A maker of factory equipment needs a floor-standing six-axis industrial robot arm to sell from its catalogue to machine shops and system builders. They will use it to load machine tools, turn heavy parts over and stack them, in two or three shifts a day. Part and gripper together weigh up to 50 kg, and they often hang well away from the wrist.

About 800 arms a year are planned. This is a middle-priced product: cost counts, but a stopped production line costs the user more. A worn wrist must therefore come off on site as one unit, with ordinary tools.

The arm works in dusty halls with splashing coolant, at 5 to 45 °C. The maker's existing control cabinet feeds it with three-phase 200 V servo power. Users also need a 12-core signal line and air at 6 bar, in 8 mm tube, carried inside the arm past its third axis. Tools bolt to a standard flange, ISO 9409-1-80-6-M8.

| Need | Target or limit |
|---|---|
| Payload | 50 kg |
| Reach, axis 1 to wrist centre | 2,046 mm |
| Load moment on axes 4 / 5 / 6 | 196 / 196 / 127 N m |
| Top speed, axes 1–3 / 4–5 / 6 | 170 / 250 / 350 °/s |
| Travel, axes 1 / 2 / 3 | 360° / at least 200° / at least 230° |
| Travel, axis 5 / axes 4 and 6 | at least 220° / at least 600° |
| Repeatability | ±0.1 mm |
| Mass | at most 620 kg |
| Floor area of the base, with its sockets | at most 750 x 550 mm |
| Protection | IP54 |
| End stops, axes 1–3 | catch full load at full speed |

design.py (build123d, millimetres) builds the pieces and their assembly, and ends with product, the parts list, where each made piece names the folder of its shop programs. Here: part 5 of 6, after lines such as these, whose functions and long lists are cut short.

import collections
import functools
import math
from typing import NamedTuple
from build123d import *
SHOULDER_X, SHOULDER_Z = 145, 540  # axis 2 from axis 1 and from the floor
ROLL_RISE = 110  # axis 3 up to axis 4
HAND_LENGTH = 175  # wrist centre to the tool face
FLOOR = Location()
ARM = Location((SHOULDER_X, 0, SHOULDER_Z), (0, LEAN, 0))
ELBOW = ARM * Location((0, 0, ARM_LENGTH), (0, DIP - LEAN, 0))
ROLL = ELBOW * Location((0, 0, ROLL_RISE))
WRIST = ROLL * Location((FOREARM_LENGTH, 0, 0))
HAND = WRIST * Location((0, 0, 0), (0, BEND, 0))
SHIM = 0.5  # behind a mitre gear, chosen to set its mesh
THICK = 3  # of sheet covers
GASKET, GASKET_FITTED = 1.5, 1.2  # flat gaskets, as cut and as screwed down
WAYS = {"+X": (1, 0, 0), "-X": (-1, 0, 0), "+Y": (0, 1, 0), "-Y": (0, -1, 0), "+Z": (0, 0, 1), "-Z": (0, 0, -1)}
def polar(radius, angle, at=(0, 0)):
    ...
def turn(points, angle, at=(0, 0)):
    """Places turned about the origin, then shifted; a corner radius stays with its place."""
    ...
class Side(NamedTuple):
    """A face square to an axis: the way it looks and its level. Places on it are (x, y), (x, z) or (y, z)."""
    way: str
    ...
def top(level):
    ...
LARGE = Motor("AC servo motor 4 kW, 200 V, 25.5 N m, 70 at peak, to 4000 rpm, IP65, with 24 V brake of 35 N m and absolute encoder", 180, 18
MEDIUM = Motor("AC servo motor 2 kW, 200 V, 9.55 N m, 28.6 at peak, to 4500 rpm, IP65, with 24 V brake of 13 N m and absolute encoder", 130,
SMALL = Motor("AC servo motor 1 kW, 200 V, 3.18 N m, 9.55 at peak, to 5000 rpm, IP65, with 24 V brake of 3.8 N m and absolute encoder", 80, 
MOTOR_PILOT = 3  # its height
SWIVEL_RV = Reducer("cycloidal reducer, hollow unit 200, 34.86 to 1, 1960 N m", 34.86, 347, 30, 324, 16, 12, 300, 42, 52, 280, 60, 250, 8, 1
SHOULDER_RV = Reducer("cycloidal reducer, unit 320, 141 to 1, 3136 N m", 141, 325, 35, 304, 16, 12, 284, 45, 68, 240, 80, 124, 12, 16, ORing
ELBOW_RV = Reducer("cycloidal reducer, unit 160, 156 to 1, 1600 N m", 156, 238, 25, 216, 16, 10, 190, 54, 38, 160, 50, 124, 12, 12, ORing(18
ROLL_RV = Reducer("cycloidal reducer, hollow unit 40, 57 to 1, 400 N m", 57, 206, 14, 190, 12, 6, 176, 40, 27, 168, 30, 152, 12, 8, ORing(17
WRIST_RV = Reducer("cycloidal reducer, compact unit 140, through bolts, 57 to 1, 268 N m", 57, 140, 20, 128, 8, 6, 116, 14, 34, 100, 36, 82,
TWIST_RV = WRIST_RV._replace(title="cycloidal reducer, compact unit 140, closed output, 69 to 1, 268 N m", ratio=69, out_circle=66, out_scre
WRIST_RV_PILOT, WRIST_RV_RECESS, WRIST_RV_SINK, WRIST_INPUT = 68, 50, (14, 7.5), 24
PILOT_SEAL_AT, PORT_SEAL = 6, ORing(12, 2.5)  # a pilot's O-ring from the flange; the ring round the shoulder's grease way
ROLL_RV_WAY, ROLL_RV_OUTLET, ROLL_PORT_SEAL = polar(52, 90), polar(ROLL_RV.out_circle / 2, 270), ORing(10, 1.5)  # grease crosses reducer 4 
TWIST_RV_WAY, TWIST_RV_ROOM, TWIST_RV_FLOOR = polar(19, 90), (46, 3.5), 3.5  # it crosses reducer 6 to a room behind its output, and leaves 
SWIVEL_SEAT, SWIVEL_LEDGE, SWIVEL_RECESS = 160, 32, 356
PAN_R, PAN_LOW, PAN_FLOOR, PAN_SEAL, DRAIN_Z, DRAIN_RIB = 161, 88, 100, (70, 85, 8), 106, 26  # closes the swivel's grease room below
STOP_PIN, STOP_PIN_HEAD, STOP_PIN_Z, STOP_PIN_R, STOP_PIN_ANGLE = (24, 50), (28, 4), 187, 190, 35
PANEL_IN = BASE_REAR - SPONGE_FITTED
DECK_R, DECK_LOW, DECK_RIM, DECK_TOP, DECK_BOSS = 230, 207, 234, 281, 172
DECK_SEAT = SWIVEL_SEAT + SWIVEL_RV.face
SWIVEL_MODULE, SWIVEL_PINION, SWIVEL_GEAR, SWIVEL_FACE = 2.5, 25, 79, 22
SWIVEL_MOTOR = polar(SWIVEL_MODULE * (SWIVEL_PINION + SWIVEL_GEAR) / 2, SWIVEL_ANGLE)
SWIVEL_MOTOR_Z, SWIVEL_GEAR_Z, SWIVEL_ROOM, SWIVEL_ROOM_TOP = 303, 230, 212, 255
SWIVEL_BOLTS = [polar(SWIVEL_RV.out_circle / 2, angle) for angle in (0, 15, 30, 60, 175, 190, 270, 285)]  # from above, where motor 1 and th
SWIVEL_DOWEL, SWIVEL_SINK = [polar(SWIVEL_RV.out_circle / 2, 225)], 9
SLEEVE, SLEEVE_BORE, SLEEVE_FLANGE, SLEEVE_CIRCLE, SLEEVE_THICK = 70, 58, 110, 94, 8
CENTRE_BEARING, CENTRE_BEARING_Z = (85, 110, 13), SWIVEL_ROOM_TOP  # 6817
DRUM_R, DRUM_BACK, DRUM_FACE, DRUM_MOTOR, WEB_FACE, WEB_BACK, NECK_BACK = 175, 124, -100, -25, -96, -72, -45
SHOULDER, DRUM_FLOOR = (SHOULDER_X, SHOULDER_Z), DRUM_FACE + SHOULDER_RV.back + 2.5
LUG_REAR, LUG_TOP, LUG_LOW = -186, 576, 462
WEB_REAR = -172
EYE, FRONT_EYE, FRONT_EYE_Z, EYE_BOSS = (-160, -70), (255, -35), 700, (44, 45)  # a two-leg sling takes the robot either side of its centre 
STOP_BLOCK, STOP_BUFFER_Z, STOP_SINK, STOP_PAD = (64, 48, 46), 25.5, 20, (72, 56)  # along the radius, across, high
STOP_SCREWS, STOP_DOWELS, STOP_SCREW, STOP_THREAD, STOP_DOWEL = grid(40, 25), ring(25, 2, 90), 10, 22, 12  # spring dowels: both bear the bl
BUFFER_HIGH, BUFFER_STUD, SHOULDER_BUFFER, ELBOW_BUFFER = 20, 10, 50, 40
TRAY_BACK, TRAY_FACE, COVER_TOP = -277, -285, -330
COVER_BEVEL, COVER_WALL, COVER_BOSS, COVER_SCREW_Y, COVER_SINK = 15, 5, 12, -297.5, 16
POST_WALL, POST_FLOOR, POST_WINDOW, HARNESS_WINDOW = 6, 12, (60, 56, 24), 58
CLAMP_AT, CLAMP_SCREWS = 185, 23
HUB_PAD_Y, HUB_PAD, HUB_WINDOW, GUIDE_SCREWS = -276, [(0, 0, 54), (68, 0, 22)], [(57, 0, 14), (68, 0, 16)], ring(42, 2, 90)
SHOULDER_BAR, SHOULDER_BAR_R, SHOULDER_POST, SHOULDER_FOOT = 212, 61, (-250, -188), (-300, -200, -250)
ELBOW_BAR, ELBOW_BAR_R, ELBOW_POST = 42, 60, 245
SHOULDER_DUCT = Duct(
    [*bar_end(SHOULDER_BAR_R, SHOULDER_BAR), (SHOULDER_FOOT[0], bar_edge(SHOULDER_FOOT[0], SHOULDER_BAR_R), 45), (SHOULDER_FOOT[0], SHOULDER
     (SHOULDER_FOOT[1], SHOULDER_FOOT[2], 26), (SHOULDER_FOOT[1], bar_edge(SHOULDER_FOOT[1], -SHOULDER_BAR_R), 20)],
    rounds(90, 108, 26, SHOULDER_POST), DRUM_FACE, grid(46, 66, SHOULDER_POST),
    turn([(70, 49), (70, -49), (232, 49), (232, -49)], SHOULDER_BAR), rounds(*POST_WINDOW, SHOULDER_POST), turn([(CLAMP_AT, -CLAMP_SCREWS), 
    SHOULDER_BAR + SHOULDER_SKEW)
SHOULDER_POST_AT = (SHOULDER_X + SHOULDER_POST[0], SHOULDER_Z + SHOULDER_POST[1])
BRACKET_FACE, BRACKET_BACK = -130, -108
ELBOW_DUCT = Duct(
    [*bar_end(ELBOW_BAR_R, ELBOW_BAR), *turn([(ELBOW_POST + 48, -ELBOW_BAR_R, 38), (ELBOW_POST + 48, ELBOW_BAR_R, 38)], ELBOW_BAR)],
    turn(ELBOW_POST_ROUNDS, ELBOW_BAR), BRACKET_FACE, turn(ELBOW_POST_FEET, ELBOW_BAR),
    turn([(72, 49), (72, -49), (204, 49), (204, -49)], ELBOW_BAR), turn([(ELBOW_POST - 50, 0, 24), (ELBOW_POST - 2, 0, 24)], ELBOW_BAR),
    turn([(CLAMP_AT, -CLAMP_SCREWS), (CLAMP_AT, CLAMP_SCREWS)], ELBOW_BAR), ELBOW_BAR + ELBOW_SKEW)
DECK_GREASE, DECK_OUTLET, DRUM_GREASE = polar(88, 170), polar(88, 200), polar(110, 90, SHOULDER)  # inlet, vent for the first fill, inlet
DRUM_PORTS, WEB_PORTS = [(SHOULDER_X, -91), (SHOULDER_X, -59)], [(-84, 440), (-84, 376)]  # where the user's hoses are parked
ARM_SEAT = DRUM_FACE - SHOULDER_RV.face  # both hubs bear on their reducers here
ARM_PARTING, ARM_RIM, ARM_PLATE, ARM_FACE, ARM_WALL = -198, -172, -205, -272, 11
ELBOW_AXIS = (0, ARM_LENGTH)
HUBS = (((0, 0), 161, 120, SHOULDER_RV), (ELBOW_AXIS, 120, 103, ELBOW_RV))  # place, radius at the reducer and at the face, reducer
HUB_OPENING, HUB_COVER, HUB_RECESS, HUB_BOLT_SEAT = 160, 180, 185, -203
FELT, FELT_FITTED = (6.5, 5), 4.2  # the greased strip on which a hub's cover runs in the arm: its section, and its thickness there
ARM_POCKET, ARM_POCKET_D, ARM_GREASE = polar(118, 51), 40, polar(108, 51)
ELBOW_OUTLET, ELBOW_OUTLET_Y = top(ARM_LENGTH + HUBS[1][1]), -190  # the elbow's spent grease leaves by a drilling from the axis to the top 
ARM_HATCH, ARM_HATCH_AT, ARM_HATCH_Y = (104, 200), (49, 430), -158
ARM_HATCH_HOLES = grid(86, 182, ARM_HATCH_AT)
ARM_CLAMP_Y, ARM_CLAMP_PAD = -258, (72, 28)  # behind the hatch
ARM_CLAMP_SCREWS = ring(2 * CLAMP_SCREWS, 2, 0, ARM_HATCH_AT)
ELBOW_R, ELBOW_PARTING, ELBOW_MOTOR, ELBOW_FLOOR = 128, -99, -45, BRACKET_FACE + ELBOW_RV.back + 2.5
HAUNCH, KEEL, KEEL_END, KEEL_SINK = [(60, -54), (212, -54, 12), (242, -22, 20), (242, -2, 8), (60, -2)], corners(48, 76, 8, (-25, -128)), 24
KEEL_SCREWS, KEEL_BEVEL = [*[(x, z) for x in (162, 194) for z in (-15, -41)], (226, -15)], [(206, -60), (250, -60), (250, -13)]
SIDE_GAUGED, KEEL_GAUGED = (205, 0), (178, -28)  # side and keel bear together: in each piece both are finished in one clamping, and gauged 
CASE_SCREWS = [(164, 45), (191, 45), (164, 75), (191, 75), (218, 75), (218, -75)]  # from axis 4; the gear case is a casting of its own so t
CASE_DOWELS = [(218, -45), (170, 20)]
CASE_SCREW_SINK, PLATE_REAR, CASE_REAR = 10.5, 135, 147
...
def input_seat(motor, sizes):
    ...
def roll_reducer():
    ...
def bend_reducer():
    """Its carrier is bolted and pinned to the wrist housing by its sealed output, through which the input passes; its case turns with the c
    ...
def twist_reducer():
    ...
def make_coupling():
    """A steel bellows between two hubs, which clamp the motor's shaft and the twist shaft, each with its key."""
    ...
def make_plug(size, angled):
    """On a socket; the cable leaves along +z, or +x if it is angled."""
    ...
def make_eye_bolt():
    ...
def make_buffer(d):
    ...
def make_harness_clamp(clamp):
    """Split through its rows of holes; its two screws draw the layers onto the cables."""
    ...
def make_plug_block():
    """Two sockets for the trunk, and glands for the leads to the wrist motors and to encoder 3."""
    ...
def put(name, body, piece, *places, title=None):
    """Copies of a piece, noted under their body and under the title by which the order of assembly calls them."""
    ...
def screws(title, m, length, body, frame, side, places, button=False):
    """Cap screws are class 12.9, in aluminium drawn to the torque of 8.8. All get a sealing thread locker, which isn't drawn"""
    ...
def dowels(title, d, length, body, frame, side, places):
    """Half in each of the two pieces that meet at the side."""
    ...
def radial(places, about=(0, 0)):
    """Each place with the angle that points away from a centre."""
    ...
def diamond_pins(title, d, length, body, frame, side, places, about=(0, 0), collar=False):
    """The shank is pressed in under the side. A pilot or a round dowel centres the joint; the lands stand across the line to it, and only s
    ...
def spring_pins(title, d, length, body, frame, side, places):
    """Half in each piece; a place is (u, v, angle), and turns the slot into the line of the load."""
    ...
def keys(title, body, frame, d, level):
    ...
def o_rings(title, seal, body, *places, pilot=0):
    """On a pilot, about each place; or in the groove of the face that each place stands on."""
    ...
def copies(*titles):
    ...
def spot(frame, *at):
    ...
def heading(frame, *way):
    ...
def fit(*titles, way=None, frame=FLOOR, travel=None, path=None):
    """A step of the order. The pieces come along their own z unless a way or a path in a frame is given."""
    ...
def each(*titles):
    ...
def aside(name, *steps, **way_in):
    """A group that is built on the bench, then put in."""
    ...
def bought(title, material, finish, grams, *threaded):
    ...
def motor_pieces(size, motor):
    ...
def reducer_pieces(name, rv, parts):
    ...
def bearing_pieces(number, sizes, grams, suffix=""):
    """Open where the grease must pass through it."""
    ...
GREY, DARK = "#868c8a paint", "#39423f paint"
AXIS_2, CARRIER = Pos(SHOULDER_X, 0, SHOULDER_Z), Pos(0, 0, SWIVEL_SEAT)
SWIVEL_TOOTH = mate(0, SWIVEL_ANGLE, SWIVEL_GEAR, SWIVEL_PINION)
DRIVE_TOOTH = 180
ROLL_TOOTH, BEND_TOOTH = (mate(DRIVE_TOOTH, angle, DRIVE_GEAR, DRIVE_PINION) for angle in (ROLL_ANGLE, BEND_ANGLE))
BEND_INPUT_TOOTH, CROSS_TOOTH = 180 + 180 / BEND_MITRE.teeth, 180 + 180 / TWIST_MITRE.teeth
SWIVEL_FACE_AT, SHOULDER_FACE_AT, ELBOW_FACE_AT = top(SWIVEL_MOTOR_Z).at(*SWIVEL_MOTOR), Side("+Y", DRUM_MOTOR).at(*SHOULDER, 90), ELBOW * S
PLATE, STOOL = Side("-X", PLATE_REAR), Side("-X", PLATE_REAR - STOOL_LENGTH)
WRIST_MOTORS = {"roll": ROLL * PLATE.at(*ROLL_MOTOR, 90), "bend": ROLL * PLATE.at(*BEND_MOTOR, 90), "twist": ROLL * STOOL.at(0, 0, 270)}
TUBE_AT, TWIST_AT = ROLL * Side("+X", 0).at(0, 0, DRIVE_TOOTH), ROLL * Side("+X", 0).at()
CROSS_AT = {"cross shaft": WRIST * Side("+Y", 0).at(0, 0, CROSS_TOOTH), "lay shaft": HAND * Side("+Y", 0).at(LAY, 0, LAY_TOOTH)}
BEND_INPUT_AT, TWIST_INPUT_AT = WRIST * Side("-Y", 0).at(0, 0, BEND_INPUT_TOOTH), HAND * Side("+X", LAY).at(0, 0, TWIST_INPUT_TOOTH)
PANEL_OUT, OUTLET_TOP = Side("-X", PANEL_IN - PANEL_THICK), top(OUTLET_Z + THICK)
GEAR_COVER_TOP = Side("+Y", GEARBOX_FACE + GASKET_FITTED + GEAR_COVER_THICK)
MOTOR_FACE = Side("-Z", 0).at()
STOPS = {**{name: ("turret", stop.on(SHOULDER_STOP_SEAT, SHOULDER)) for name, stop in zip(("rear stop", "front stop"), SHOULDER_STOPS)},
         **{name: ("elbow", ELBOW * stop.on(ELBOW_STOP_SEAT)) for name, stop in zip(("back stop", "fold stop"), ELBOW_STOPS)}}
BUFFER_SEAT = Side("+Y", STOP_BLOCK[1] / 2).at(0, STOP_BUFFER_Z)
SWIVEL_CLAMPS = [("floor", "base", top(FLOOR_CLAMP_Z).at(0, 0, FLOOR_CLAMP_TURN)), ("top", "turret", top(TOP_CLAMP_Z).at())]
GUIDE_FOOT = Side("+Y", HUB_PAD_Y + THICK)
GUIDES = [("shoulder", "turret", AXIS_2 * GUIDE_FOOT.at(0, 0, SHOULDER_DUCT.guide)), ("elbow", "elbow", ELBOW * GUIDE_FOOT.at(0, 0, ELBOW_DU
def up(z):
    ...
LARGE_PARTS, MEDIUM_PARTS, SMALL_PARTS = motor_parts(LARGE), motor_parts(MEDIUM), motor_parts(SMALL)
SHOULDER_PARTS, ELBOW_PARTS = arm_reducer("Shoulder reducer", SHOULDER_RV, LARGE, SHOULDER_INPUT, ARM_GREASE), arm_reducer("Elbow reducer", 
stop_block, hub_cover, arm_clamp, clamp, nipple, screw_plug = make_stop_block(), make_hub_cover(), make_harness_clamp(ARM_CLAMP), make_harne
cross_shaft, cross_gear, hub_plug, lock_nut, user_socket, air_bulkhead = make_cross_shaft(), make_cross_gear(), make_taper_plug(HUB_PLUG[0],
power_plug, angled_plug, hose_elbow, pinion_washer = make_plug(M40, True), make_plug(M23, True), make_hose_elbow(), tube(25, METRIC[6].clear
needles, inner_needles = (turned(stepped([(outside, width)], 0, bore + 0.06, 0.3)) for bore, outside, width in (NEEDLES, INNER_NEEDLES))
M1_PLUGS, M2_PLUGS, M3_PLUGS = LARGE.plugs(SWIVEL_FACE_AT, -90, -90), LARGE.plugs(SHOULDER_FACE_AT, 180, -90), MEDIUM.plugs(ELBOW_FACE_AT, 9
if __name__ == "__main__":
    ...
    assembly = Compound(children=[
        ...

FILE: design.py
        *[screw for end, body, place in SWIVEL_CLAMPS for screw in screws(end + " cap screws", 5, 35, body, place, Side("-X", DECK_CLAMP_EARS[0]), DECK_CLAMP_SCREWS)],  # Screw M5x35
        *put("Cable stay", "turret", make_cable_stay(), STAY_FACE.down(BRACKET_THICK).at()),  # Cable stay
        *screws("stay screws", 6, 16, "turret", FLOOR, STAY_FACE, STAY_FEET),  # Screw M6x16
        *put("Stay clamp", "turret", make_harness_clamp(STAY_CLAMP), STAY_FACE.at(*STAY_AT)),  # Stay clamp
        *screws("stay clamp screws", 5, 35, "turret", FLOOR, STAY_FACE.down(STAY_CLAMP.sink - STAY_CLAMP.size[2]), STAY_CLAMP_SCREWS),  # Screw M5x35
        *put("Window grommet", "turret", make_window_grommet(), Side("-Y", WEB_BACK - 1).at(*SHOULDER_POST_AT, SHOULDER_BAR)),  # Window grommet
        *o_rings("deck ring", SWIVEL_RV.face_seal, "turret", up(DECK_SEAT)),  # O-ring 220x3
        *screws("sleeve screws", 6, 20, "turret", CARRIER, Side("-Z", SLEEVE_Z - SWIVEL_SEAT), SLEEVE_HOLES),  # Screw M6x20
        *put("Centre gear", "swivel gear", make_centre_gear(), up(SWIVEL_GEAR_Z)),  # Centre gear
        *screws("centre gear screws", 8, 25, "swivel gear", FLOOR, top(SWIVEL_GEAR_Z + SWIVEL_FACE - CENTRE_SINK), CENTRE_HOLES),  # Screw M8x25
        *put("Bearing 6817 inner", "swivel gear", make_bearing_ring(CENTRE_BEARING, True), up(CENTRE_BEARING_Z), title="centre bearing"),  # Bearing 6817 inner
        *put("Bearing 6817 outer", "turret", make_bearing_ring(CENTRE_BEARING, False), up(CENTRE_BEARING_Z), title="centre bearing"),  # Bearing 6817 outer
        *diamond_pins("turret dowel", 10, 30, "turret", FLOOR, top(DECK_SEAT), SWIVEL_DOWEL),  # Diamond pin 10x30
        *put("Turret", "turret", make_turret(), FLOOR),  # Turret
        *put("Stop pin", "turret", make_stop_pin(), top(STOP_PIN_Z).at(*polar(STOP_PIN_R, STOP_PIN_ANGLE))),  # Stop pin
        *screws("far turret bolts", 16, 80, "turret", FLOOR, top(DECK_TOP - SWIVEL_SINK), SWIVEL_BOLTS[:6]),  # Screw M16x80
        *screws("near turret bolts", 16, 80, "turret", FLOOR, top(DECK_TOP - SWIVEL_SINK), SWIVEL_BOLTS[6:]),  # Screw M16x80
        *put("Large motor stator", "turret", LARGE_PARTS[0], SWIVEL_FACE_AT, title="motor 1"),  # Large motor stator
        *put("Large motor rotor", "swivel rotor", LARGE_PARTS[1], SWIVEL_FACE_AT * Rot(0, 0, SWIVEL_TOOTH), title="motor 1"),  # Large motor rotor
        *put("Large motor brake", "turret", LARGE_PARTS[2], SWIVEL_FACE_AT, title="motor 1"),  # Large motor brake
        *put("Large motor encoder", "turret", LARGE_PARTS[3], SWIVEL_FACE_AT, title="motor 1"),  # Large motor encoder
        *o_rings("motor 1 ring", LARGE.seal, "turret", SWIVEL_FACE_AT * MOTOR_FACE),  # O-ring 124x3
        *put("Swivel pinion", "swivel rotor", make_swivel_pinion(), top(SWIVEL_GEAR_Z).at(*SWIVEL_MOTOR, SWIVEL_TOOTH)),  # Swivel pinion
        *put("Large end washer", "swivel rotor", tube(*PINION_WASHER[:2], 0, PINION_WASHER[2]), Side("-Z", SWIVEL_GEAR_Z + SWIVEL_PINION_SEAT).at(*SWIVEL_MOTOR)),  # Large end washer
        *screws("swivel pinion screw", 10, 25, "swivel rotor", FLOOR, Side("-Z", SWIVEL_GEAR_Z + SWIVEL_PINION_SEAT - PINION_WASHER[2]), [SWIVEL_MOTOR], True),  # Button screw M10x25
        *screws("motor 1 screws", 12, 35, "turret", SWIVEL_FACE_AT, top(LARGE.flange), LARGE.holes()),  # Screw M12x35
        *put("Power plug", "turret", power_plug, M1_PLUGS[0], title="motor 1 plugs"),  # Power plug
        *put("Angled plug", "turret", angled_plug, M1_PLUGS[1], title="motor 1 plugs"),  # Angled plug
        *put("Grease nipple", "turret", nipple, top(DECK_TOP - 1).at(*DECK_GREASE), title="swivel nipple"),  # Grease nipple
        *put("Grease plug", "turret", screw_plug, top(DECK_TOP).at(*DECK_OUTLET), title="swivel plug"),  # Grease plug

        *put("Eye bolt", "turret", make_eye_bolt(), top(LUG_TOP).at(*EYE), top(FRONT_EYE_Z).at(*FRONT_EYE)),  # Eye bolt
        *put("Hose elbow", "turret", hose_elbow, *[top(SHOULDER_Z + DRUM_R - 1).at(*at, 180) for at in DRUM_PORTS], title="drum elbows"),  # Hose elbow
        *put("Hose elbow", "turret", hose_elbow, *[Side("-X", WEB_REAR).at(*at, 180) for at in WEB_PORTS], title="web elbows"),  # Hose elbow

        *put("Shoulder reducer case", "turret", SHOULDER_PARTS[0], Side("-Y", DRUM_FACE).at(*SHOULDER), title="reducer 2"),  # Shoulder reducer case
        *put("Shoulder reducer carrier", "lower arm", SHOULDER_PARTS[1], ARM * Side("-Y", DRUM_FACE).at(), title="reducer 2"),  # Shoulder reducer carrier
        *put("Shoulder reducer input", "shoulder rotor", SHOULDER_PARTS[2], Side("-Y", DRUM_FACE).at(*SHOULDER, 90), title="reducer 2"),  # Shoulder reducer input
        *o_rings("reducer 2 ring", SHOULDER_RV.seal, "turret", Side("+Y", DRUM_FACE + PILOT_SEAL_AT).at(*SHOULDER), pilot=SHOULDER_RV.body),  # O-ring 278x3
        *screws("reducer 2 screws", 12, 55, "turret", AXIS_2, Side("-Y", DRUM_FACE - SHOULDER_RV.thick), SHOULDER_RV.case_holes()),  # Screw M12x55
        *put("Large motor stator", "turret", LARGE_PARTS[0], SHOULDER_FACE_AT, title="motor 2"),  # Large motor stator
        *put("Large motor rotor", "shoulder rotor", LARGE_PARTS[1], SHOULDER_FACE_AT, title="motor 2"),  # Large motor rotor
        *put("Large motor brake", "turret", LARGE_PARTS[2], SHOULDER_FACE_AT, title="motor 2"),  # Large motor brake
        *put("Large motor encoder", "turret", LARGE_PARTS[3], SHOULDER_FACE_AT, title="motor 2"),  # Large motor encoder
        *o_rings("motor 2 ring", LARGE.seal, "turret", SHOULDER_FACE_AT * MOTOR_FACE),  # O-ring 124x3
        *screws("motor 2 screws", 12, 35, "turret", SHOULDER_FACE_AT, top(LARGE.flange), LARGE.holes()),  # Screw M12x35
        *screws("input 2 screw", 10, 90, "shoulder rotor", FLOOR, Side("-Y", DRUM_FACE - input_seat(LARGE, SHOULDER_INPUT)), [SHOULDER]),  # Screw M10x90
        *put("Power plug", "turret", power_plug, M2_PLUGS[0], title="motor 2 plugs"),  # Power plug
        *put("Angled plug", "turret", angled_plug, M2_PLUGS[1], title="motor 2 plugs"),  # Angled plug
        *put("Grease nipple", "turret", nipple, Side("+Y", DRUM_MOTOR).at(*DRUM_GREASE), title="shoulder nipple"),  # Grease nipple
        *[block for name, (body, place) in STOPS.items() for block in put("Stop block", body, stop_block, place, title=name)],  # Stop block
        *[screw for name, (body, place) in STOPS.items() for screw in screws(name + " screws", STOP_SCREW, 45, body, place, top(STOP_BLOCK[2] - STOP_SINK), STOP_SCREWS)],  # Screw M10x45
        *[pin for name, (body, place) in STOPS.items() for pin in spring_pins(name + " dowels", STOP_DOWEL, 2 * STOP_DOWEL, body, place, top(0), [(*at, 0) for at in STOP_DOWELS])],  # Spring pin 12x24
        *[pad for name, (body, place) in STOPS.items() if body == "turret" for pad in put("Buffer", body, make_buffer(SHOULDER_BUFFER), place * BUFFER_SEAT, title=name + " buffer")],  # Buffer
        *[pad for name, (body, place) in STOPS.items() if body == "elbow" for pad in put("Elbow buffer", body, make_buffer(ELBOW_BUFFER), place * BUFFER_SEAT, title=name + " buffer")],  # Elbow buffer

        *put("Lower arm", "lower arm", make_lower_arm(), ARM),  # Lower arm
        *diamond_pins("shoulder dowel", 8, 20, "lower arm", ARM, Side("+Y", ARM_SEAT), SHOULDER_RV.dowel(), collar=True),  # Collar diamond pin 8x20
        *diamond_pins("elbow dowel", 8, 20, "lower arm", ARM, Side("+Y", ARM_SEAT), ELBOW_RV.dowel(ELBOW_AXIS), ELBOW_AXIS, collar=True),  # Collar diamond pin 8x20
        *screws("shoulder bolts", 16, 45, "lower arm", ARM, Side("-Y", HUB_BOLT_SEAT), SHOULDER_RV.out_holes()),  # Screw M16x45
        *screws("elbow bolts", 12, 45, "lower arm", ARM, Side("-Y", HUB_BOLT_SEAT), ELBOW_RV.out_holes(ELBOW_AXIS)),  # Screw M12x45
        *put("Grease plug", "lower arm", screw_plug, ARM * Side("-Y", HUB_BOLT_SEAT).at(*ARM_GREASE), title="arm plugs"),  # Grease plug
        *put("Hub plug", "lower arm", hub_plug, *[ARM * Side("-Y", ARM_PLATE).at(*hub[0]) for hub in HUBS], title="arm plugs"),  # Hub plug
        *put("Hub plug", "lower arm", hub_plug, ARM * ELBOW_OUTLET.down(1).at(0, ELBOW_OUTLET_Y), title="elbow outlet plug"),  # Hub plug
        *put("Arm clamp", "lower arm", arm_clamp, ARM * Side("+Y", ARM_CLAMP_Y).at(*ARM_HATCH_AT, 90)),  # Arm clamp
        *screws("arm clamp screws", 5, 35, "lower arm", ARM, Side("+Y", ARM_CLAMP_Y + ARM_CLAMP.size[2] - ARM_CLAMP.sink), ARM_CLAMP_SCREWS),  # Screw M5x35
        *[r for (at, _, _, rv), joint in zip(HUBS, ("shoulder", "elbow")) for r in o_rings(joint + " hub rings", rv.face_seal, "lower arm", ARM * Side("-Y", ARM_SEAT).at(*at))],  # O-ring 76x3
        *o_rings("shoulder hub rings", PORT_SEAL, "lower arm", ARM * Side("-Y", ARM_SEAT).at(*ARM_GREASE)),  # O-ring 12x2.5
        *put("Arm hatch", "lower arm", make_arm_hatch(), ARM * Side("-Y", ARM_HATCH_Y + THICK).at()),  # Arm hatch
        *screws("hatch screws", 5, 12, "lower arm", ARM, Side("+Y", ARM_HATCH_Y + THICK), ARM_HATCH_HOLES, True),  # Button screw M5x12

        *put("Shoulder duct", "turret", make_shoulder_duct(), AXIS_2),  # Shoulder duct
        *screws("shoulder duct screws", 8, 25, "turret", AXIS_2, Side("-Y", DRUM_FACE - POST_FLOOR + 1), SHOULDER_DUCT.feet),  # Screw M8x25
        *put("Harness clamp", "turret", clamp, AXIS_2 * Side("-Y", TRAY_FACE).at(*polar(CLAMP_AT, SHOULDER_BAR), SHOULDER_BAR), title="shoulder clamp"),  # Harness clamp
        *screws("shoulder clamp screws", 5, 35, "turret", AXIS_2, Side("-Y", TRAY_FACE - DUCT_CLAMP.size[2] + DUCT_CLAMP.sink), SHOULDER_DUCT.clamp),  # Screw M5x35
        *put("Shoulder cover", "turret", make_shoulder_cover(), AXIS_2),  # Shoulder cover
        *screws("shoulder cover screws", 5, 20, "turret", AXIS_2, Side("-Y", COVER_SCREW_Y), SHOULDER_DUCT.screws),  # Screw M5x20
        *put("Elbow duct", "elbow", make_elbow_duct(), ELBOW),  # Elbow duct
        *screws("elbow duct screws", 8, 25, "elbow", ELBOW, Side("-Y", BRACKET_FACE - POST_FLOOR + 1), ELBOW_DUCT.feet),  # Screw M8x25
        *put("Harness clamp", "elbow", clamp, ELBOW * Side("-Y", TRAY_FACE).at(*polar(CLAMP_AT, ELBOW_BAR), ELBOW_BAR + 180), title="elbow clamp"),  # Harness clamp
        *screws("elbow clamp screws", 5, 35, "elbow", ELBOW, Side("-Y", TRAY_FACE - DUCT_CLAMP.size[2] + DUCT_CLAMP.sink), ELBOW_DUCT.clamp),  # Screw M5x35
        *put("Elbow cover", "elbow", make_elbow_cover(), ELBOW),  # Elbow cover
        *screws("elbow cover screws", 5, 20, "elbow", ELBOW, Side("-Y", COVER_SCREW_Y), ELBOW_DUCT.screws),  # Screw M5x20
        *[piece for joint, body, place in GUIDES for piece in put("Hub cover", body, hub_cover, place * Side("-Z", 0).at(), title=joint + " hub cover")],  # Hub cover
        *[piece for joint, body, place in GUIDES for piece in put("Felt strip", body, tube(HUB_COVER, HUB_COVER - 2 * FELT[0], 0, FELT[1]), place, title=joint + " felt")],  # Felt strip
        *[piece for joint, body, place in GUIDES for piece in put("Loop guide", body, make_loop_guide(), place, title=joint + " guide")],  # Loop guide
        *[screw for joint, body, place in GUIDES for screw in screws(joint + " guide screws", 6, 25, body, place, Side("-Z", TRAY_FACE - GUIDE_FOOT.level), GUIDE_SCREWS)],  # Screw M6x25
        *[piece for (joint, body, place), way in zip(GUIDES, (180, 0)) for piece in put("Arm clamp", body, arm_clamp, place * top(GUIDE_SEAT).at(*GUIDE_CLAMP, way), title=joint + " hub clamp")],  # Arm clamp
        *[screw for joint, body, place in GUIDES for screw in screws(joint + " hub clamp screws", 5, 35, body, place, top(GUIDE_SEAT + ARM_CLAMP.size[2] - ARM_CLAMP.sink), GUIDE_CLAMP_SCREWS)],  # Screw M5x35

        *put("Elbow housing", "elbow", make_elbow_housing(), ELBOW),  # Elbow housing
        *put("Elbow reducer case", "elbow", ELBOW_PARTS[0], ELBOW * Side("-Y", BRACKET_FACE).at(), title="reducer 3"),  # Elbow reducer case
        *put("Elbow reducer carrier", "lower arm", ELBOW_PARTS[1], ARM * Side("-Y", BRACKET_FACE).at(*ELBOW_AXIS), title="reducer 3"),  # Elbow reducer carrier
        *put("Elbow reducer input", "elbow rotor", ELBOW_PARTS[2], ELBOW * Side("-Y", BRACKET_FACE).at(0, 0, 270), title="reducer 3"),  # Elbow reducer input
        *o_rings("reducer 3 ring", ELBOW_RV.seal, "elbow", ELBOW * Side("+Y", BRACKET_FACE + PILOT_SEAL_AT).at(), pilot=ELBOW_RV.body),  # O-ring 184x3
        *screws("reducer 3 screws", 10, 45, "elbow", ELBOW, Side("-Y", BRACKET_FACE - ELBOW_RV.thick), ELBOW_RV.case_holes()),  # Screw M10x45
        *put("Medium motor stator", "elbow", MEDIUM_PARTS[0], ELBOW_FACE_AT, title="motor 3"),  # Medium motor stator
        *put("Medium motor rotor", "elbow rotor", MEDIUM_PARTS[1], ELBOW_FACE_AT, title="motor 3"),  # Medium motor rotor
        *put("Medium motor brake", "elbow", MEDIUM_PARTS[2], ELBOW_FACE_AT, title="motor 3"),  # Medium motor brake
        *put("Medium motor encoder", "elbow", MEDIUM_PARTS[3], ELBOW_FACE_AT, title="motor 3"),  # Medium motor encoder
        *o_rings("motor 3 ring", MEDIUM.seal, "elbow", ELBOW_FACE_AT * MOTOR_FACE),  # O-ring 116x3
        *screws("motor 3 screws", 8, 30, "elbow", ELBOW_FACE_AT, top(MEDIUM.flange), MEDIUM.holes()),  # Screw M8x30
        *screws("input 3 screw", 8, 70, "elbow rotor", ELBOW, Side("-Y", BRACKET_FACE - input_seat(MEDIUM, ELBOW_INPUT)), [(0, 0)]),  # Screw M8x70
        *put("Power plug", "elbow", power_plug, M3_PLUGS[0], title="motor 3 plugs"),  # Power plug
        *put("Angled plug", "elbow", angled_plug, M3_PLUGS[1], title="motor 3 plugs"),  # Angled plug
        *put("Grease nipple", "elbow", nipple, ELBOW * Side("+Y", ELBOW_MOTOR).at(*ELBOW_GREASE), title="elbow nipple"),  # Grease nipple
        *put("Plug bracket", "elbow", make_plug_bracket(), ELBOW * Side("+Y", ELBOW_MOTOR).at(0, BRACKET_BEND, 180)),  # Plug bracket
        *screws("plug bracket screws", 6, 16, "elbow", ELBOW, Side("+Y", ELBOW_MOTOR + BRACKET_THICK), BRACKET_HOLES),  # Screw M6x16
        *put("Plug block", "elbow", make_plug_block(), ELBOW * top(BLOCK_Z).at(*BLOCK_AT)),  # Plug block
        *screws("plug block screws", 4, 25, "elbow", ELBOW, top(BLOCK_Z + BLOCK[2] - BLOCK_SINK), turn(BLOCK_SCREWS, 0, BLOCK_AT)),  # Screw M4x25
        *put("Trunk power plug", "elbow", make_plug(TRUNK_PLUGS[0], False), ELBOW * top(BLOCK_Z + BLOCK[2]).at(*TRUNK_SOCKETS[0]), title="trunk plugs"),  # Trunk power plug
        *put("Trunk signal plug", "elbow", make_plug(TRUNK_PLUGS[1], False), ELBOW * top(BLOCK_Z + BLOCK[2]).at(*TRUNK_SOCKETS[1]), title="trunk plugs"),  # Trunk signal plug
        *put("Hood", "elbow", make_hood(), ROLL),  # Hood
        *screws("rear hood screws", 5, 16, "elbow", ROLL, Side("-Y", -HOOD_HALF).down(HOOD_SPOT), HOOD_SCREWS, True),  # Button screw M5x16
        *screws("front hood screws", 5, 16, "elbow", ROLL, Side("+Y", HOOD_HALF).down(HOOD_SPOT), HOOD_PLATE_SCREWS, True),  # Button screw M5x16
        *put("Outlet plate", "elbow", make_outlet_plate(), ROLL * up(OUTLET_Z)),  # Outlet plate
        *screws("outlet screws", 4, 10, "elbow", ROLL, OUTLET_TOP, OUTLET_HOLES, True),  # Button screw M4x10
        *put("Air bulkhead", "elbow", air_bulkhead, ROLL * OUTLET_TOP.at(*turn(OUTLETS, 0, OUTLET_AT)[0]), title="air outlet"),  # Air bulkhead
        *put("User socket", "elbow", user_socket, ROLL * OUTLET_TOP.at(*turn(OUTLETS, 0, OUTLET_AT)[1]), title="user outlet"),  # User socket
        *put("Lock nut", "elbow", lock_nut, *[ROLL * Side("-Z", OUTLET_Z).at(*at) for at in turn(OUTLETS, 0, OUTLET_AT)], title="outlet nuts"),  # Lock nut

        *put("Gear case", "elbow", make_gear_case(), ROLL),  # Gear case
        *dowels("case dowels", 8, 20, "elbow", ROLL, Side("-Y", BRACKET_BACK), CASE_DOWELS[:1]),  # Dowel 8x20
        *diamond_pins("case dowels", 8, 20, "elbow", ROLL, Side("-Y", BRACKET_BACK), CASE_DOWELS[1:], CASE_DOWELS[0], collar=True),  # Collar diamond pin 8x20
        *screws("case screws", 10, 30, "elbow", ROLL, Side("-Y", BRACKET_FACE + CASE_SCREW_SINK), CASE_SCREWS),  # Screw M10x30
        *screws("keel screws", 12, 70, "elbow", ELBOW, Side("-Y", BRACKET_FACE + KEEL_SINK), KEEL_SCREWS),  # Screw M12x70
        *put("Roll reducer case", "elbow", roll_reducer()[0], ROLL * Side("+X", ROLL_SEAT).at(), title="reducer 4"),  # Roll reducer case
        *put("Roll reducer carrier", "forearm", roll_reducer()[1], ROLL * Side("+X", ROLL_SEAT).at(), title="reducer 4"),  # Roll reducer carrier
        *put("Roll reducer input", "roll gear", roll_reducer()[2], TUBE_AT * up(ROLL_SEAT), title="reducer 4"),  # Roll reducer input
        *o_rings("reducer 4 ring", ROLL_RV.seal, "elbow", ROLL * Side("-X", ROLL_SEAT - PILOT_SEAL_AT).at(), pilot=ROLL_RV.body),  # O-ring 172x2
        *screws("reducer 4 screws", 6, 30, "elbow", ROLL, Side("+X", ROLL_SEAT + ROLL_RV.thick), ROLL_RV.case_holes()),  # Screw M6x30
        *put("Lip seal 32", "forearm", make_lip_seal(*ROLL_SEAL, True), ROLL * Side("-X", ROLL_SEAT + ROLL_SEAL_Z - 0.5).at()),  # Lip seal 32
        *put("Wear sleeve 32", "bend tube", make_wear_sleeve(TUBE), TUBE_AT * up(TUBE_WEAR_X)),  # Wear sleeve 32
        *put("Roll gear", "roll gear", make_roll_gear(), TUBE_AT * up(ROLL_GEAR_X)),  # Roll gear
        *screws("roll gear screws", 5, 35, "roll gear", TUBE_AT, Side("-Z", ROLL_GEAR_X + ROLL_SINK), ROLL_HOLES),  # Screw M5x35
        *put("Bearing 6806 inner", "bend tube", make_bearing_ring(TUBE_BEARING, True), TUBE_AT * up(TUBE_BEARING_X), title="tube bearing"),  # Bearing 6806 inner
        *put("Bearing 6806 outer", "roll gear", make_bearing_ring(TUBE_BEARING, False), TUBE_AT * up(TUBE_BEARING_X), title="tube bearing"),  # Bearing 6806 outer
        *put("Bend gear", "bend tube", make_bend_gear(), TUBE_AT * up(BEND_GEAR_X)),  # Bend gear
        *put("Circlip 28", "bend tube", make_circlip(TUBE_END), TUBE_AT * Side("-Z", BEND_GEAR_X).at(), title="bend gear clip"),  # Circlip 28
        *put("Motor plate", "elbow", make_motor_plate(), ROLL),  # Motor plate
        *dowels("plate dowels", 6, 16, "elbow", ROLL, Side("-X", CASE_REAR), PLATE_DOWELS[:1]),  # Dowel 6x16
        *diamond_pins("plate dowels", 6, 16, "elbow", ROLL, Side("-X", CASE_REAR), PLATE_DOWELS[1:], PLATE_DOWELS[0], collar=True),  # Collar diamond pin 6x16
        *screws("plate screws", 6, 25, "elbow", ROLL, PLATE, PLATE_SCREWS),  # Screw M6x25
        *put("Lip seal 12", "elbow", make_lip_seal(*TWIST_SEAL), TWIST_AT * up(PLATE_REAR + MOTOR_PILOT + 1.5)),  # Lip seal 12
        *put("Grease plug", "elbow", screw_plug, ROLL * PLATE.at(*PLATE_GREASE[0]), title="case plug"),  # Grease plug
        *put("Grease nipple", "elbow", nipple, ROLL * PLATE.at(*PLATE_GREASE[1]), title="case nipple"),  # Grease nipple
        *[part for name, face in WRIST_MOTORS.items() for part in put("Small motor stator", "elbow", SMALL_PARTS[0], face, title=name + " motor")],  # Small motor stator
        *put("Small motor rotor", "roll rotor", SMALL_PARTS[1], ROLL * PLATE.at(*ROLL_MOTOR, ROLL_TOOTH), title="roll motor"),  # Small motor rotor
        *put("Small motor rotor", "bend rotor", SMALL_PARTS[1], ROLL * PLATE.at(*BEND_MOTOR, BEND_TOOTH), title="bend motor"),  # Small motor rotor
        *put("Small motor rotor", "twist shaft", SMALL_PARTS[1], ROLL * STOOL.at(), title="twist motor"),  # Small motor rotor
        *[part for name, face in WRIST_MOTORS.items() for part in put("Small motor brake", "elbow", SMALL_PARTS[2], face, title=name + " motor")],  # Small motor brake
        *[part for name, face in WRIST_MOTORS.items() for part in put("Small motor encoder", "elbow", SMALL_PARTS[3], face, title=name + " motor")],  # Small motor encoder
        *[r for name in ("roll", "bend") for r in o_rings(name + " motor ring", SMALL.seal, "elbow", WRIST_MOTORS[name] * MOTOR_FACE)],  # O-ring 73x1.5
        *put("Straight plug", "elbow", make_plug(SMALL.power, False), *[SMALL.plugs(face)[0] for face in WRIST_MOTORS.values()], title="wrist motor plugs"),  # Straight plug
        *put("Wrist encoder plug", "elbow", make_plug(SMALL.signal, False), *[SMALL.plugs(face)[1] for face in WRIST_MOTORS.values()], title="wrist motor plugs"),  # Wrist encoder plug
        *screws("wrist motor screws", 6, 20, "elbow", ROLL, PLATE.down(-SMALL.flange), SMALL.holes(ROLL_MOTOR) + SMALL.holes(BEND_MOTOR)),  # Screw M6x20
        *put("Roll pinion", "roll rotor", make_roll_pinion(), ROLL * Side("+X", PINION_X).at(*ROLL_MOTOR, ROLL_TOOTH)),  # Roll pinion
        *put("Bend pinion", "bend rotor", make_bend_pinion(), ROLL * Side("+X", PINION_X).at(*BEND_MOTOR, BEND_TOOTH)),  # Bend pinion
        *put("Small end washer", "roll rotor", pinion_washer, ROLL * Side("+X", PINION_X + PINION_LENGTH).at(*ROLL_MOTOR), title="roll washer"),  # Small end washer
        *put("Small end washer", "bend rotor", pinion_washer, ROLL * Side("+X", PINION_X + PINION_LENGTH).at(*BEND_MOTOR), title="bend washer"),  # Small end washer
        *screws("roll pinion screw", 6, 16, "roll rotor", ROLL, Side("+X", PINION_X + PINION_LENGTH + 3), [ROLL_MOTOR]),  # Screw M6x16
        *screws("bend pinion screw", 6, 16, "bend rotor", ROLL, Side("+X", PINION_X + PINION_LENGTH + 3), [BEND_MOTOR]),  # Screw M6x16
        *put("Motor stool", "elbow", make_motor_stool(), ROLL * PLATE.at()),  # Motor stool
        *put("Coupling", "twist shaft", make_coupling(), TWIST_AT * up(COUPLING_X)),  # Coupling
        *screws("twist motor screws", 6, 80, "elbow", ROLL, STOOL.down(-SMALL.flange), SMALL.holes()),  # Screw M6x80

        *put("Forearm", "forearm", make_forearm(), ROLL),  # Forearm
        *diamond_pins("forearm dowel", 6, 16, "forearm", ROLL, Side("+X", FOREARM_ROOT), ROLL_RV.dowel()),  # Diamond pin 6x16
        *o_rings("roll outlet ring", ROLL_PORT_SEAL, "forearm", ROLL * Side("+X", FOREARM_ROOT).at(*ROLL_RV_OUTLET)),  # O-ring 10x1.5
        *put("Grease plug", "forearm", screw_plug, ROLL * Side("+X", FOREARM_ROOT + FOREARM_FLANGE_THICK).at(*ROLL_RV_OUTLET), title="roll outlet plug"),  # Grease plug
        *screws("upper forearm screws", 8, 30, "forearm", ROLL, Side("+X", FOREARM_ROOT + FOREARM_FLANGE_THICK), ROLL_RV.out_holes()[:6]),  # Screw M8x30
        *screws("lower forearm screws", 8, 30, "forearm", ROLL, Side("+X", FOREARM_ROOT + FOREARM_FLANGE_THICK), ROLL_RV.out_holes()[6:]),  # Screw M8x30
        *put("Hose rail", "forearm", make_hose_rail(), ROLL * top(RAIL_Z).at(0, RAIL_WIDE / 2)),  # Hose rail
        *screws("rail screws", 5, 12, "forearm", ROLL, top(RAIL_Z + RAIL_THICK), RAIL_SCREWS, True),  # Button screw M5x12
        *put("Bend tube", "bend tube", make_bend_tube(), TUBE_AT),  # Bend tube
        *[key for title, sizes in zip(("bend gear key", "tube mitre key"), TUBE_KEYS) for key in keys(title, "bend tube", TUBE_AT, *sizes)],  # Key 8x16
        *put("Needle bearing", "bend tube", needles, TUBE_AT * Side("-Z", TUBE_REAR + NEEDLE_SEAT - 0.2).at(), title="rear needles"),  # Needle bearing
        *put("Sealed needle bearing", "bend tube", inner_needles, TUBE_AT * Side("-Z", TUBE_REAR + INNER_DEPTH).at(), title="middle needles"),  # Sealed needle bearing
        *put("Sealed needle bearing", "bend tube", inner_needles, TUBE_AT * up(TUBE_FRONT - INNER_DEPTH), title="front needles"),  # Sealed needle bearing
        *put("Wear sleeve 32", "bend tube", make_wear_sleeve(TUBE), TUBE_AT * up(NECK_SEAL_X - 1), title="neck wear sleeve"),  # Wear sleeve 32
        *put("Neck lip seal", "forearm", make_lip_seal(*NECK_SEAL, True), TUBE_AT * up(NECK_SEAL_X)),  # Neck lip seal
        *put("Nose lip seal", "bend tube", make_lip_seal(*NOSE_SEAL), TUBE_AT * up(NOSE_SEAL_X)),  # Nose lip seal
        *put("Bearing 6906 inner", "bend tube", make_bearing_ring(NECK_BEARING, True), TUBE_AT * up(NECK_BEARING_X), title="neck bearing"),  # Bearing 6906 inner
        *put("Bearing 6906 outer", "forearm", make_bearing_ring(NECK_BEARING, False), TUBE_AT * up(NECK_BEARING_X), title="neck bearing"),  # Bearing 6906 outer
        *put("Snap ring 47", "forearm", make_circlip(NECK_BEARING[1], True), TUBE_AT * up(NECK_BEARING_X + NECK_BEARING[2])),  # Snap ring 47
        *put("Spacer 30", "bend tube", make_spacer(TUBE_SPACER, SPACER), TUBE_AT * up(NECK_BEARING_X + NECK_BEARING[2])),  # Spacer 30

        *put("Tube mitre", "bend tube", make_mitre(TUBE_MITRE), WRIST * Side("-X", 0).at(0, 0, DRIVE_TOOTH)),  # Tube mitre
        *put("Twist shaft", "twist shaft", make_twist_shaft(), TWIST_AT),  # Twist shaft
        *[key for title, sizes in zip(("coupling key", "twist key"), TWIST_KEYS) for key in keys(title, "twist shaft", TWIST_AT, *sizes)],  # Key 4x14
        *put("Snap ring 12", "twist shaft", make_circlip(TWIST_SHAFT), TWIST_AT * Side("-Z", NOSE_BEARING_X).at()),  # Snap ring 12
        *put("Bearing 6901 inner", "twist shaft", make_bearing_ring(NOSE_BEARING, True), TWIST_AT * up(NOSE_BEARING_X), title="nose bearing"),  # Bearing 6901 inner
        *put("Bearing 6901 outer", "bend tube", make_bearing_ring(NOSE_BEARING, False), TWIST_AT * up(NOSE_BEARING_X), title="nose bearing"),  # Bearing 6901 outer
        *put("Snap ring 24", "bend tube", make_circlip(NOSE_BEARING[1], True), TUBE_AT * up(NOSE_BEARING_X + NOSE_BEARING[2])),  # Snap ring 24
        *put("Spacer 12", "twist shaft", make_spacer(TWIST_SPACER, SPACER), TWIST_AT * up(NOSE_BEARING_X + NOSE_BEARING[2])),  # Spacer 12
        *put("Twist mitre", "twist shaft", make_mitre(TWIST_MITRE), WRIST * Side("-X", 0).at(), title="shaft mitre"),  # Twist mitre

        *put("Wrist housing", "forearm", make_wrist_housing(), WRIST),  # Wrist housing
        *o_rings("neck ring", NECK_RING, "forearm", TWIST_AT * up(NECK_RING_X), pilot=NECK_SPIGOT),  # O-ring 62x2
        *diamond_pins("neck dowel", 6, 16, "forearm", WRIST, Side("+X", NECK_END), NECK_DOWEL, collar=True),  # Collar diamond pin 6x16
        *[screw for k, frame in enumerate(neck_screws(NECK_END)) for screw in screws(f"neck screw {k}", 10, 35, "forearm", WRIST * frame, Side("-X", -NECK_GRIP), [(0, 0)])],  # Screw M10x35
        *put("Bend reducer case", "hand", bend_reducer()[0], HAND * Side("+Y", CHEEK_IN).at(), title="reducer 5"),  # Bend reducer case
        *put("Bend reducer carrier", "forearm", bend_reducer()[1], WRIST * Side("+Y", CHEEK_IN).at(), title="reducer 5"),  # Bend reducer carrier
        *put("Bend reducer input", "bend input", bend_reducer()[2], WRIST * Side("+Y", CHEEK_IN).at(0, 0, BEND_INPUT_TOOTH), title="reducer 5"),  # Bend reducer input
        *o_rings("reducer 5 face ring", WRIST_RV.face_seal, "forearm", WRIST * Side("+Y", -HEAD_HALF).at()),  # O-ring 93x1.5
        *o_rings("reducer 5 ring", WRIST_RV.seal, "hand", HAND * Side("-Y", CHEEK_IN - PILOT_SEAL_AT).at(), pilot=WRIST_RV.body),  # O-ring 112x2
        *put("Shim 19", "bend input", make_spacer(BEND_SHIM, SHIM), BEND_INPUT_AT * up(BEND_MITRE.back)),  # Shim 19
        *keys("bend mitre key", "bend input", BEND_INPUT_AT, BEND_MITRE.bore, BEND_MITRE.middle),  # Key 6x14
        *put("Bend mitre", "bend input", make_mitre(BEND_MITRE), BEND_INPUT_AT),  # Bend mitre
        *diamond_pins("reducer 5 dowel", 6, 16, "forearm", WRIST, Side("+Y", -HEAD_HALF), WRIST_RV.dowel()),  # Diamond pin 6x16
        *screws("reducer 5 bolts", 8, 55, "forearm", WRIST, Side("-Y", CHEEK_IN - WRIST_RV.back + WRIST_RV_SINK[1]), BEND_BOLTS),  # Screw M8x55
        *[shaft for body, place in CROSS_AT.items() for shaft in put("Cross shaft", body, cross_shaft, place, title=body)],  # Cross shaft
        *[key for body, place in CROSS_AT.items() for key in keys(body + " mitre key", body, place, *CROSS_KEYS[0])],  # Key 4x14
        *[key for body, place in CROSS_AT.items() for key in keys(body + " gear key", body, place, *CROSS_KEYS[1])],  # Key 5x12
        *[r for body, place in CROSS_AT.items() for k, z in enumerate(CROSS_BEARING_Y) for r in put("Bearing 6004 inner", body, make_bearing_ring(CROSS_BEARING, True), place * up(z), title=f"{body} bearing {k + 1}")],  # Bearing 6004 inner
        *[r for (body, place), seat in zip(CROSS_AT.items(), ("forearm", "hand")) for k, z in enumerate(CROSS_BEARING_Y) for r in put("Bearing 6004 outer", seat, make_bearing_ring(CROSS_BEARING, False), place * up(z), title=f"{body} bearing {k + 1}")],  # Bearing 6004 outer
        *[clip for (body, place), seat in zip(CROSS_AT.items(), ("forearm", "hand")) for clip in put("Bore circlip 42", seat, make_circlip(CROSS_BEARING[1], True), place * up(CROSS_CLIP_Y), title=body + " bore clip")],  # Bore circlip 42
        *[gear for body, place in CROSS_AT.items() for gear in put("Twist mitre", body, make_mitre(TWIST_MITRE), place, title=body + " mitre")],  # Twist mitre
        *[shim for body, place in CROSS_AT.items() for shim in put("Shim 12", body, make_spacer(TWIST_SHIM, SHIM), place * up(TWIST_MITRE.back), title=body + " shim")],  # Shim 12
        *[gear for body, place in CROSS_AT.items() for gear in put("Cross gear", body, cross_gear, place * up(CROSS_GEAR_Y), title=body + " gear")],  # Cross gear
        *[washer for body, place in CROSS_AT.items() for washer in put("Small end washer", body, pinion_washer, place * up(CROSS_GEAR_Y + CROSS_FACE), title="cross washers")],  # Small end washer
        *[screw for body, place in CROSS_AT.items() for screw in screws("cross screws", 6, 16, body, place, top(CROSS_GEAR_Y + CROSS_FACE + 3), [(0, 0)], True)],  # Button screw M6x16
        *put("Wrist body", "hand", make_wrist_body(), HAND),  # Wrist body
        *put("Lip seal 55", "hand", make_lip_seal(*CHEEK_SEAL, True), HAND * Side("+Y", CHEEK_SEAL_Y).at()),  # Lip seal 55
        *put("Wear sleeve 55", "forearm", make_wear_sleeve(SPIGOT), WRIST * Side("+Y", CHEEK_SEAL_Y - 1).at()),  # Wear sleeve 55
        *put("Bearing 6811 inner", "forearm", make_bearing_ring(CHEEK_BEARING, True), HAND * Side("+Y", CHEEK_BEARING_Y).at(), title="bend bearing"),  # Bearing 6811 inner
        *put("Bearing 6811 outer", "hand", make_bearing_ring(CHEEK_BEARING, False), HAND * Side("+Y", CHEEK_BEARING_Y).at(), title="bend bearing"),  # Bearing 6811 outer
        *put("Snap ring 72", "hand", make_circlip(CHEEK_BEARING[1], True), HAND * Side("+Y", CHEEK_CLIP_Y).at()),  # Snap ring 72
        *put("Gear gasket", "hand", make_gear_gasket(), HAND * Side("-Y", GEARBOX_FACE + GASKET_FITTED).at()),  # Gear gasket
        *put("Gear cover", "hand", make_gear_cover(), HAND * GEAR_COVER_TOP.back().at()),  # Gear cover
        *screws("gear cover screws", 4, 12, "hand", HAND, GEAR_COVER_TOP, GEARBOX_SCREWS),  # Screw M4x12
        *put("Grease plug", "hand", screw_plug, HAND * top(TUNNEL_R - 0.5).at(*BODY_GREASE), title="wrist plug"),  # Grease plug
        *put("Wrist cheek", "hand", make_wrist_cheek(), HAND),  # Wrist cheek
        *dowels("cheek dowels", 8, 20, "hand", HAND, Side("-Y", CHEEK_IN), LEG_DOWELS[:1]),  # Dowel 8x20
        *diamond_pins("cheek dowels", 8, 20, "hand", HAND, Side("-Y", CHEEK_IN), LEG_DOWELS[1:], LEG_DOWELS[0], collar=True),  # Collar diamond pin 8x20
        *spring_pins("reducer 5 case pins", *CASE_PIN, "hand", HAND, Side("-Y", CHEEK_IN), radial(CHEEK_PINS)),  # Spring pin 6x24
        *screws("cheek screws", 6, 35, "hand", HAND, Side("-Y", CHEEK_OUT + CHEEK_SINK), CHEEK_SCREWS),  # Screw M6x35
        *screws("leg screws", 10, 30, "hand", HAND, Side("-Y", CHEEK_LEG_OUT + LEG_SINK), LEG_SCREWS),  # Screw M10x30
        *put("Grease nipple", "hand", nipple, HAND * Side("-Y", CHEEK_DISH_FLOOR).at(*CHEEK_GREASE), title="wrist nipple"),  # Grease nipple
        *put("Twist reducer case", "hand", twist_reducer()[0], HAND * Side("+X", TWIST_SEAT).at(), title="reducer 6"),  # Twist reducer case
        *put("Twist reducer carrier", "flange", twist_reducer()[1], HAND * Side("+X", TWIST_SEAT).at(), title="reducer 6"),  # Twist reducer carrier
        *put("Twist reducer input", "twist input", twist_reducer()[2], TWIST_INPUT_AT * up(TWIST_SEAT - LAY), title="reducer 6"),  # Twist reducer input
        *put("Twist mitre", "twist input", make_mitre(TWIST_MITRE), TWIST_INPUT_AT, title="input mitre"),  # Twist mitre
        *put("Shim 12", "twist input", make_spacer(TWIST_SHIM, SHIM), TWIST_INPUT_AT * up(TWIST_MITRE.back), title="input shim"),  # Shim 12
        *keys("input mitre key", "twist input", TWIST_INPUT_AT, TWIST_MITRE.bore, TWIST_MITRE.middle),  # Key 4x14
        *o_rings("reducer 6 ring", TWIST_RV.seal, "hand", HAND * Side("-X", TWIST_SEAT - PILOT_SEAL_AT).at(), pilot=TWIST_RV.body),  # O-ring 112x2
        *spring_pins("reducer 6 pins", *CASE_PIN, "hand", HAND, Side("+X", TWIST_SEAT), radial(TWIST_PINS)),  # Spring pin 6x24
        *put("Grease plug", "flange", screw_plug, HAND * Side("+X", TOOL_SEAT - TWIST_RV_FLOOR).at(), title="twist outlet plug"),  # Grease plug
        *put("Flange guard", "hand", make_flange_guard(), HAND * Side("+X", TWIST_SEAT + WRIST_RV.thick).at()),  # Flange guard
        *screws("reducer 6 screws", 6, 45, "hand", HAND, Side("+X", TWIST_SEAT + WRIST_RV.thick + GUARD_SEAT), WRIST_RV.case_holes()),  # Screw M6x45
        *put("Tool flange", "flange", make_tool_flange(), HAND * Side("+X", TOOL_SEAT).at()),  # Tool flange
        *screws("flange screws", 6, 16, "flange", HAND, Side("+X", HAND_LENGTH - TOOL_SINK), TWIST_RV.out_holes()),  # Screw M6x16
        *diamond_pins("flange dowel", 5, 14, "flange", HAND, Side("+X", TOOL_SEAT), TOOL_DOWEL),  # Diamond pin 5x14
    ])

    IRON, CAST_ALU, ALU, SHEET, MILD, CASE_STEEL, BLACKENED = "ductile iron", "aluminium A356", "aluminium 6061-T6", "steel DC01", "mild steel S235", "case-hardening steel 16MnCr5", "blackened steel"
    # The foundry heat-treats the A356 castings to T6 before they are machined; their process sheets have no step for it
    MADE = [(["Base"], IRON, DARK), (["Turret", "Lower arm"], IRON, GREY),
            (["Elbow housing", "Gear case", "Hood", "Shoulder duct", "Shoulder cover", "Elbow duct", "Elbow cover", "Forearm", "Wrist housing", "Wrist body", "Wrist cheek"], CAST_ALU, GREY),
            (["Motor plate", "Motor stool", "Loop guide", "Tube foot"], ALU, "aluminium"), (["Harness tube"], ALU, "black paint"), (["Flange guard"], ALU, GREY),
            (["Tool flange"], "alloy steel 42CrMo4", BLACKENED), (["Stop block", "Hose rail"], MILD, GREY), (["Stop slider"], "steel C45", BLACKENED),
            (["Cable sleeve", "Bend tube"], "steel C45", "bright steel"), (["Cross shaft", "Stop pin"], "alloy steel 42CrMo4", "bright steel"), (["Twist shaft"], "hardened shaft steel", "bright steel"),
            (["Centre gear", "Swivel pinion", "Roll pinion", "Bend pinion", "Roll gear", "Bend gear", "Cross gear"], CASE_STEEL, "bright steel"),
            (["Battery lid", "Zero pointer", "Floor cover"], SHEET, "zinc steel"), (["Hub cover", "Arm hatch", "Outlet plate"], SHEET, GREY), (["Connector plate", "Harness bracket", "Plug bracket"], MILD, "zinc steel"),
            (["Crush tube", "Deck clamp", "Deck clamp cap", "Cable stay"], MILD, "zinc steel"),
            (["Floor gasket", "Lid gasket", "Gear gasket", "Sleeve grommet", "Window grommet"], "rubber NBR", "black rubber"), (["Panel gasket"], "foam", "black rubber"),
            (["Gear cover"], "aluminium 5052-H32", GREY), (["Battery board"], "FR4", "green plastic")]
    LUG_X, EARTH_RUN, EARTH_PIN = PANEL_IN + LUG_BARREL / 2, EARTH_STUD[0] - 36, (POWER_SOCKET.at[0] + 44, POWER_SOCKET.at[1] + 8)
    M1, M1_LEVEL, M2_LEVEL, M3_LEVEL = SWIVEL_MOTOR, SWIVEL_MOTOR_Z + LARGE.socket_level, DRUM_MOTOR + LARGE.socket_level, ELBOW_MOTOR + MEDIUM.socket_level
    BLOCK_TOP, OUTLET_UNDER, BLOCK_MIDDLE = BLOCK_Z + BLOCK[2] + BLOCK_BOSS, ROLL_RISE + OUTLET_Z + THICK, BLOCK_Z + BLOCK[2] / 2
    RUBBER, CHARCOAL, BLUE, GREEN = "black rubber", "#30302e rubber", "#2a5fb0 plastic", "#4fae6d plastic"

    def hinge(name, on, moves, frame, at, axis, swing=None):
        return {"name": name, "type": "hinge", "on": on, "moves": moves, "at": spot(frame, *at), "axis": heading(frame, *WAYS[axis]), **({"range": swing} if swing else {})}

    def couple(follows, drive, ratio, follower, driver, **more):
        return {"follows": follows, "drive": drive, "ratio": ratio, "between": [follower, driver], **more}

    def drive(joint, motor, rated, peak, speed, **more):
        return {"joint": joint, "by": copies(motor)[:2], "rated": rated, "peak": peak, "speed": speed, "brake": True, **more}

    def cross_group(body):
        """A cross shaft with its two bearings and its mitre gear."""
        place = CROSS_AT[body]
        return [*aside(body + " unit", fit(body), fit(body + " bearing 1", way="-Z", frame=place), fit(body + " bearing 2", travel=50), fit(body + " shim", way="-Z", frame=place),
                       fit(body + " mitre key", way="+X", frame=place), fit(body + " mitre", way="-Z", frame=place), fit(body + " gear key", way="+X", frame=place), way="+Z", frame=place, travel=110),
                fit(body + " bore clip", travel=40)]

    def ringed(title, ring_from, **way_in):
        """A motor or reducer gets its O-ring on the bench."""
        return aside(title + " unit", fit(title), fit(title + " ring", travel=ring_from), **way_in)

    def paired_seats(axis_4, bands):
        """The side seat and the keel seat, in a piece that has axis 4 at this height."""
        places = (SIDE_GAUGED[0], BRACKET_BACK, SIDE_GAUGED[1] + axis_4), (KEEL_GAUGED[0], ELBOW_MOTOR, KEEL_GAUGED[1] + axis_4 - ROLL_RISE)
        return [{"at": list(at), "place": band / 2} for at, band in zip(places, bands)]

    def stop(name):
        return [fit(name + " dowels"), *aside(name + " unit", fit(name), fit(name + " buffer"), way="-Y"), fit(name + " screws", travel=70)]

    def swivel_clamp(end):
        """Closed round its discs, then screwed to its pillars."""
        place = next(place for name, _, place in SWIVEL_CLAMPS if name == end)
        return [*aside(end + " clamp unit", *each(end + " bung 1", end + " bung 2"), fit(end + " clamp", way="-X", frame=place), fit(end + " cap", way="+X", frame=place), fit(end + " cap screws"), way="+Z", travel=120),
                fit(end + " clamp screws")]

    def duct(joint):
        """It gets the hub's cover, the guide and their clamp before it goes on."""
        return [*aside(joint + " duct unit", fit(joint.title() + " duct"), fit(joint + " hub cover", way="+Y"), *each(*[f"{joint} {title}" for title in ("felt", "guide", "guide screws", "hub clamp", "hub clamp screws")]),
                       way="-Y", travel=200),
                fit(joint + " duct screws", travel=200), *each(joint + " clamp", joint + " clamp screws"), fit(joint.title() + " cover", way="-Y"), fit(joint + " cover screws", travel=50)]

    product = {
        "name": "Six-axis industrial robot arm, 50 kg",
        "yearly": 800,
        "stands": False,
        "mounted": ["Base-1"],
        "pieces": {
            **{name: {"folder": name.lower().replace(" ", "_"), "material": material, "finish": finish} for names, material, finish in MADE for name in names},
            **motor_pieces("Large", LARGE), **motor_pieces("Medium", MEDIUM), **motor_pieces("Small", SMALL),
            **reducer_pieces("Swivel reducer", SWIVEL_RV, swivel_reducer()), **reducer_pieces("Shoulder reducer", SHOULDER_RV, SHOULDER_PARTS), **reducer_pieces("Elbow reducer", ELBOW_RV, ELBOW_PARTS),
            **reducer_pieces("Roll reducer", ROLL_RV, roll_reducer()), **reducer_pieces("Bend reducer", WRIST_RV, bend_reducer()), **reducer_pieces("Twist reducer", TWIST_RV, twist_reducer()),
            **bearing_pieces(6817, CENTRE_BEARING, 270), **bearing_pieces(6806, TUBE_BEARING, 26), **bearing_pieces(6906, NECK_BEARING, 48), **bearing_pieces(6901, NOSE_BEARING, 11),
            **bearing_pieces(6004, CROSS_BEARING, 69), **bearing_pieces(6811, CHEEK_BEARING, 83, " C3"),
            **{f"Lip seal {sizes[0]}": bought("rotary shaft seal {} x {} x {}, type A, nbr".format(*sizes), "rubber", RUBBER, grams) for sizes, grams in ((TWIST_SEAL, 4), (ROLL_SEAL, 11), (CHEEK_SEAL, 19), (PAN_SEAL, 27))},
            **{f"Wear sleeve {d}": bought(f"thin shaft wear sleeve {d} x {WEAR_LENGTH}, hardened and ground", "stainless steel 420", "bright steel", 0.07 * d) for d in (TUBE, SPIGOT, SLEEVE)},
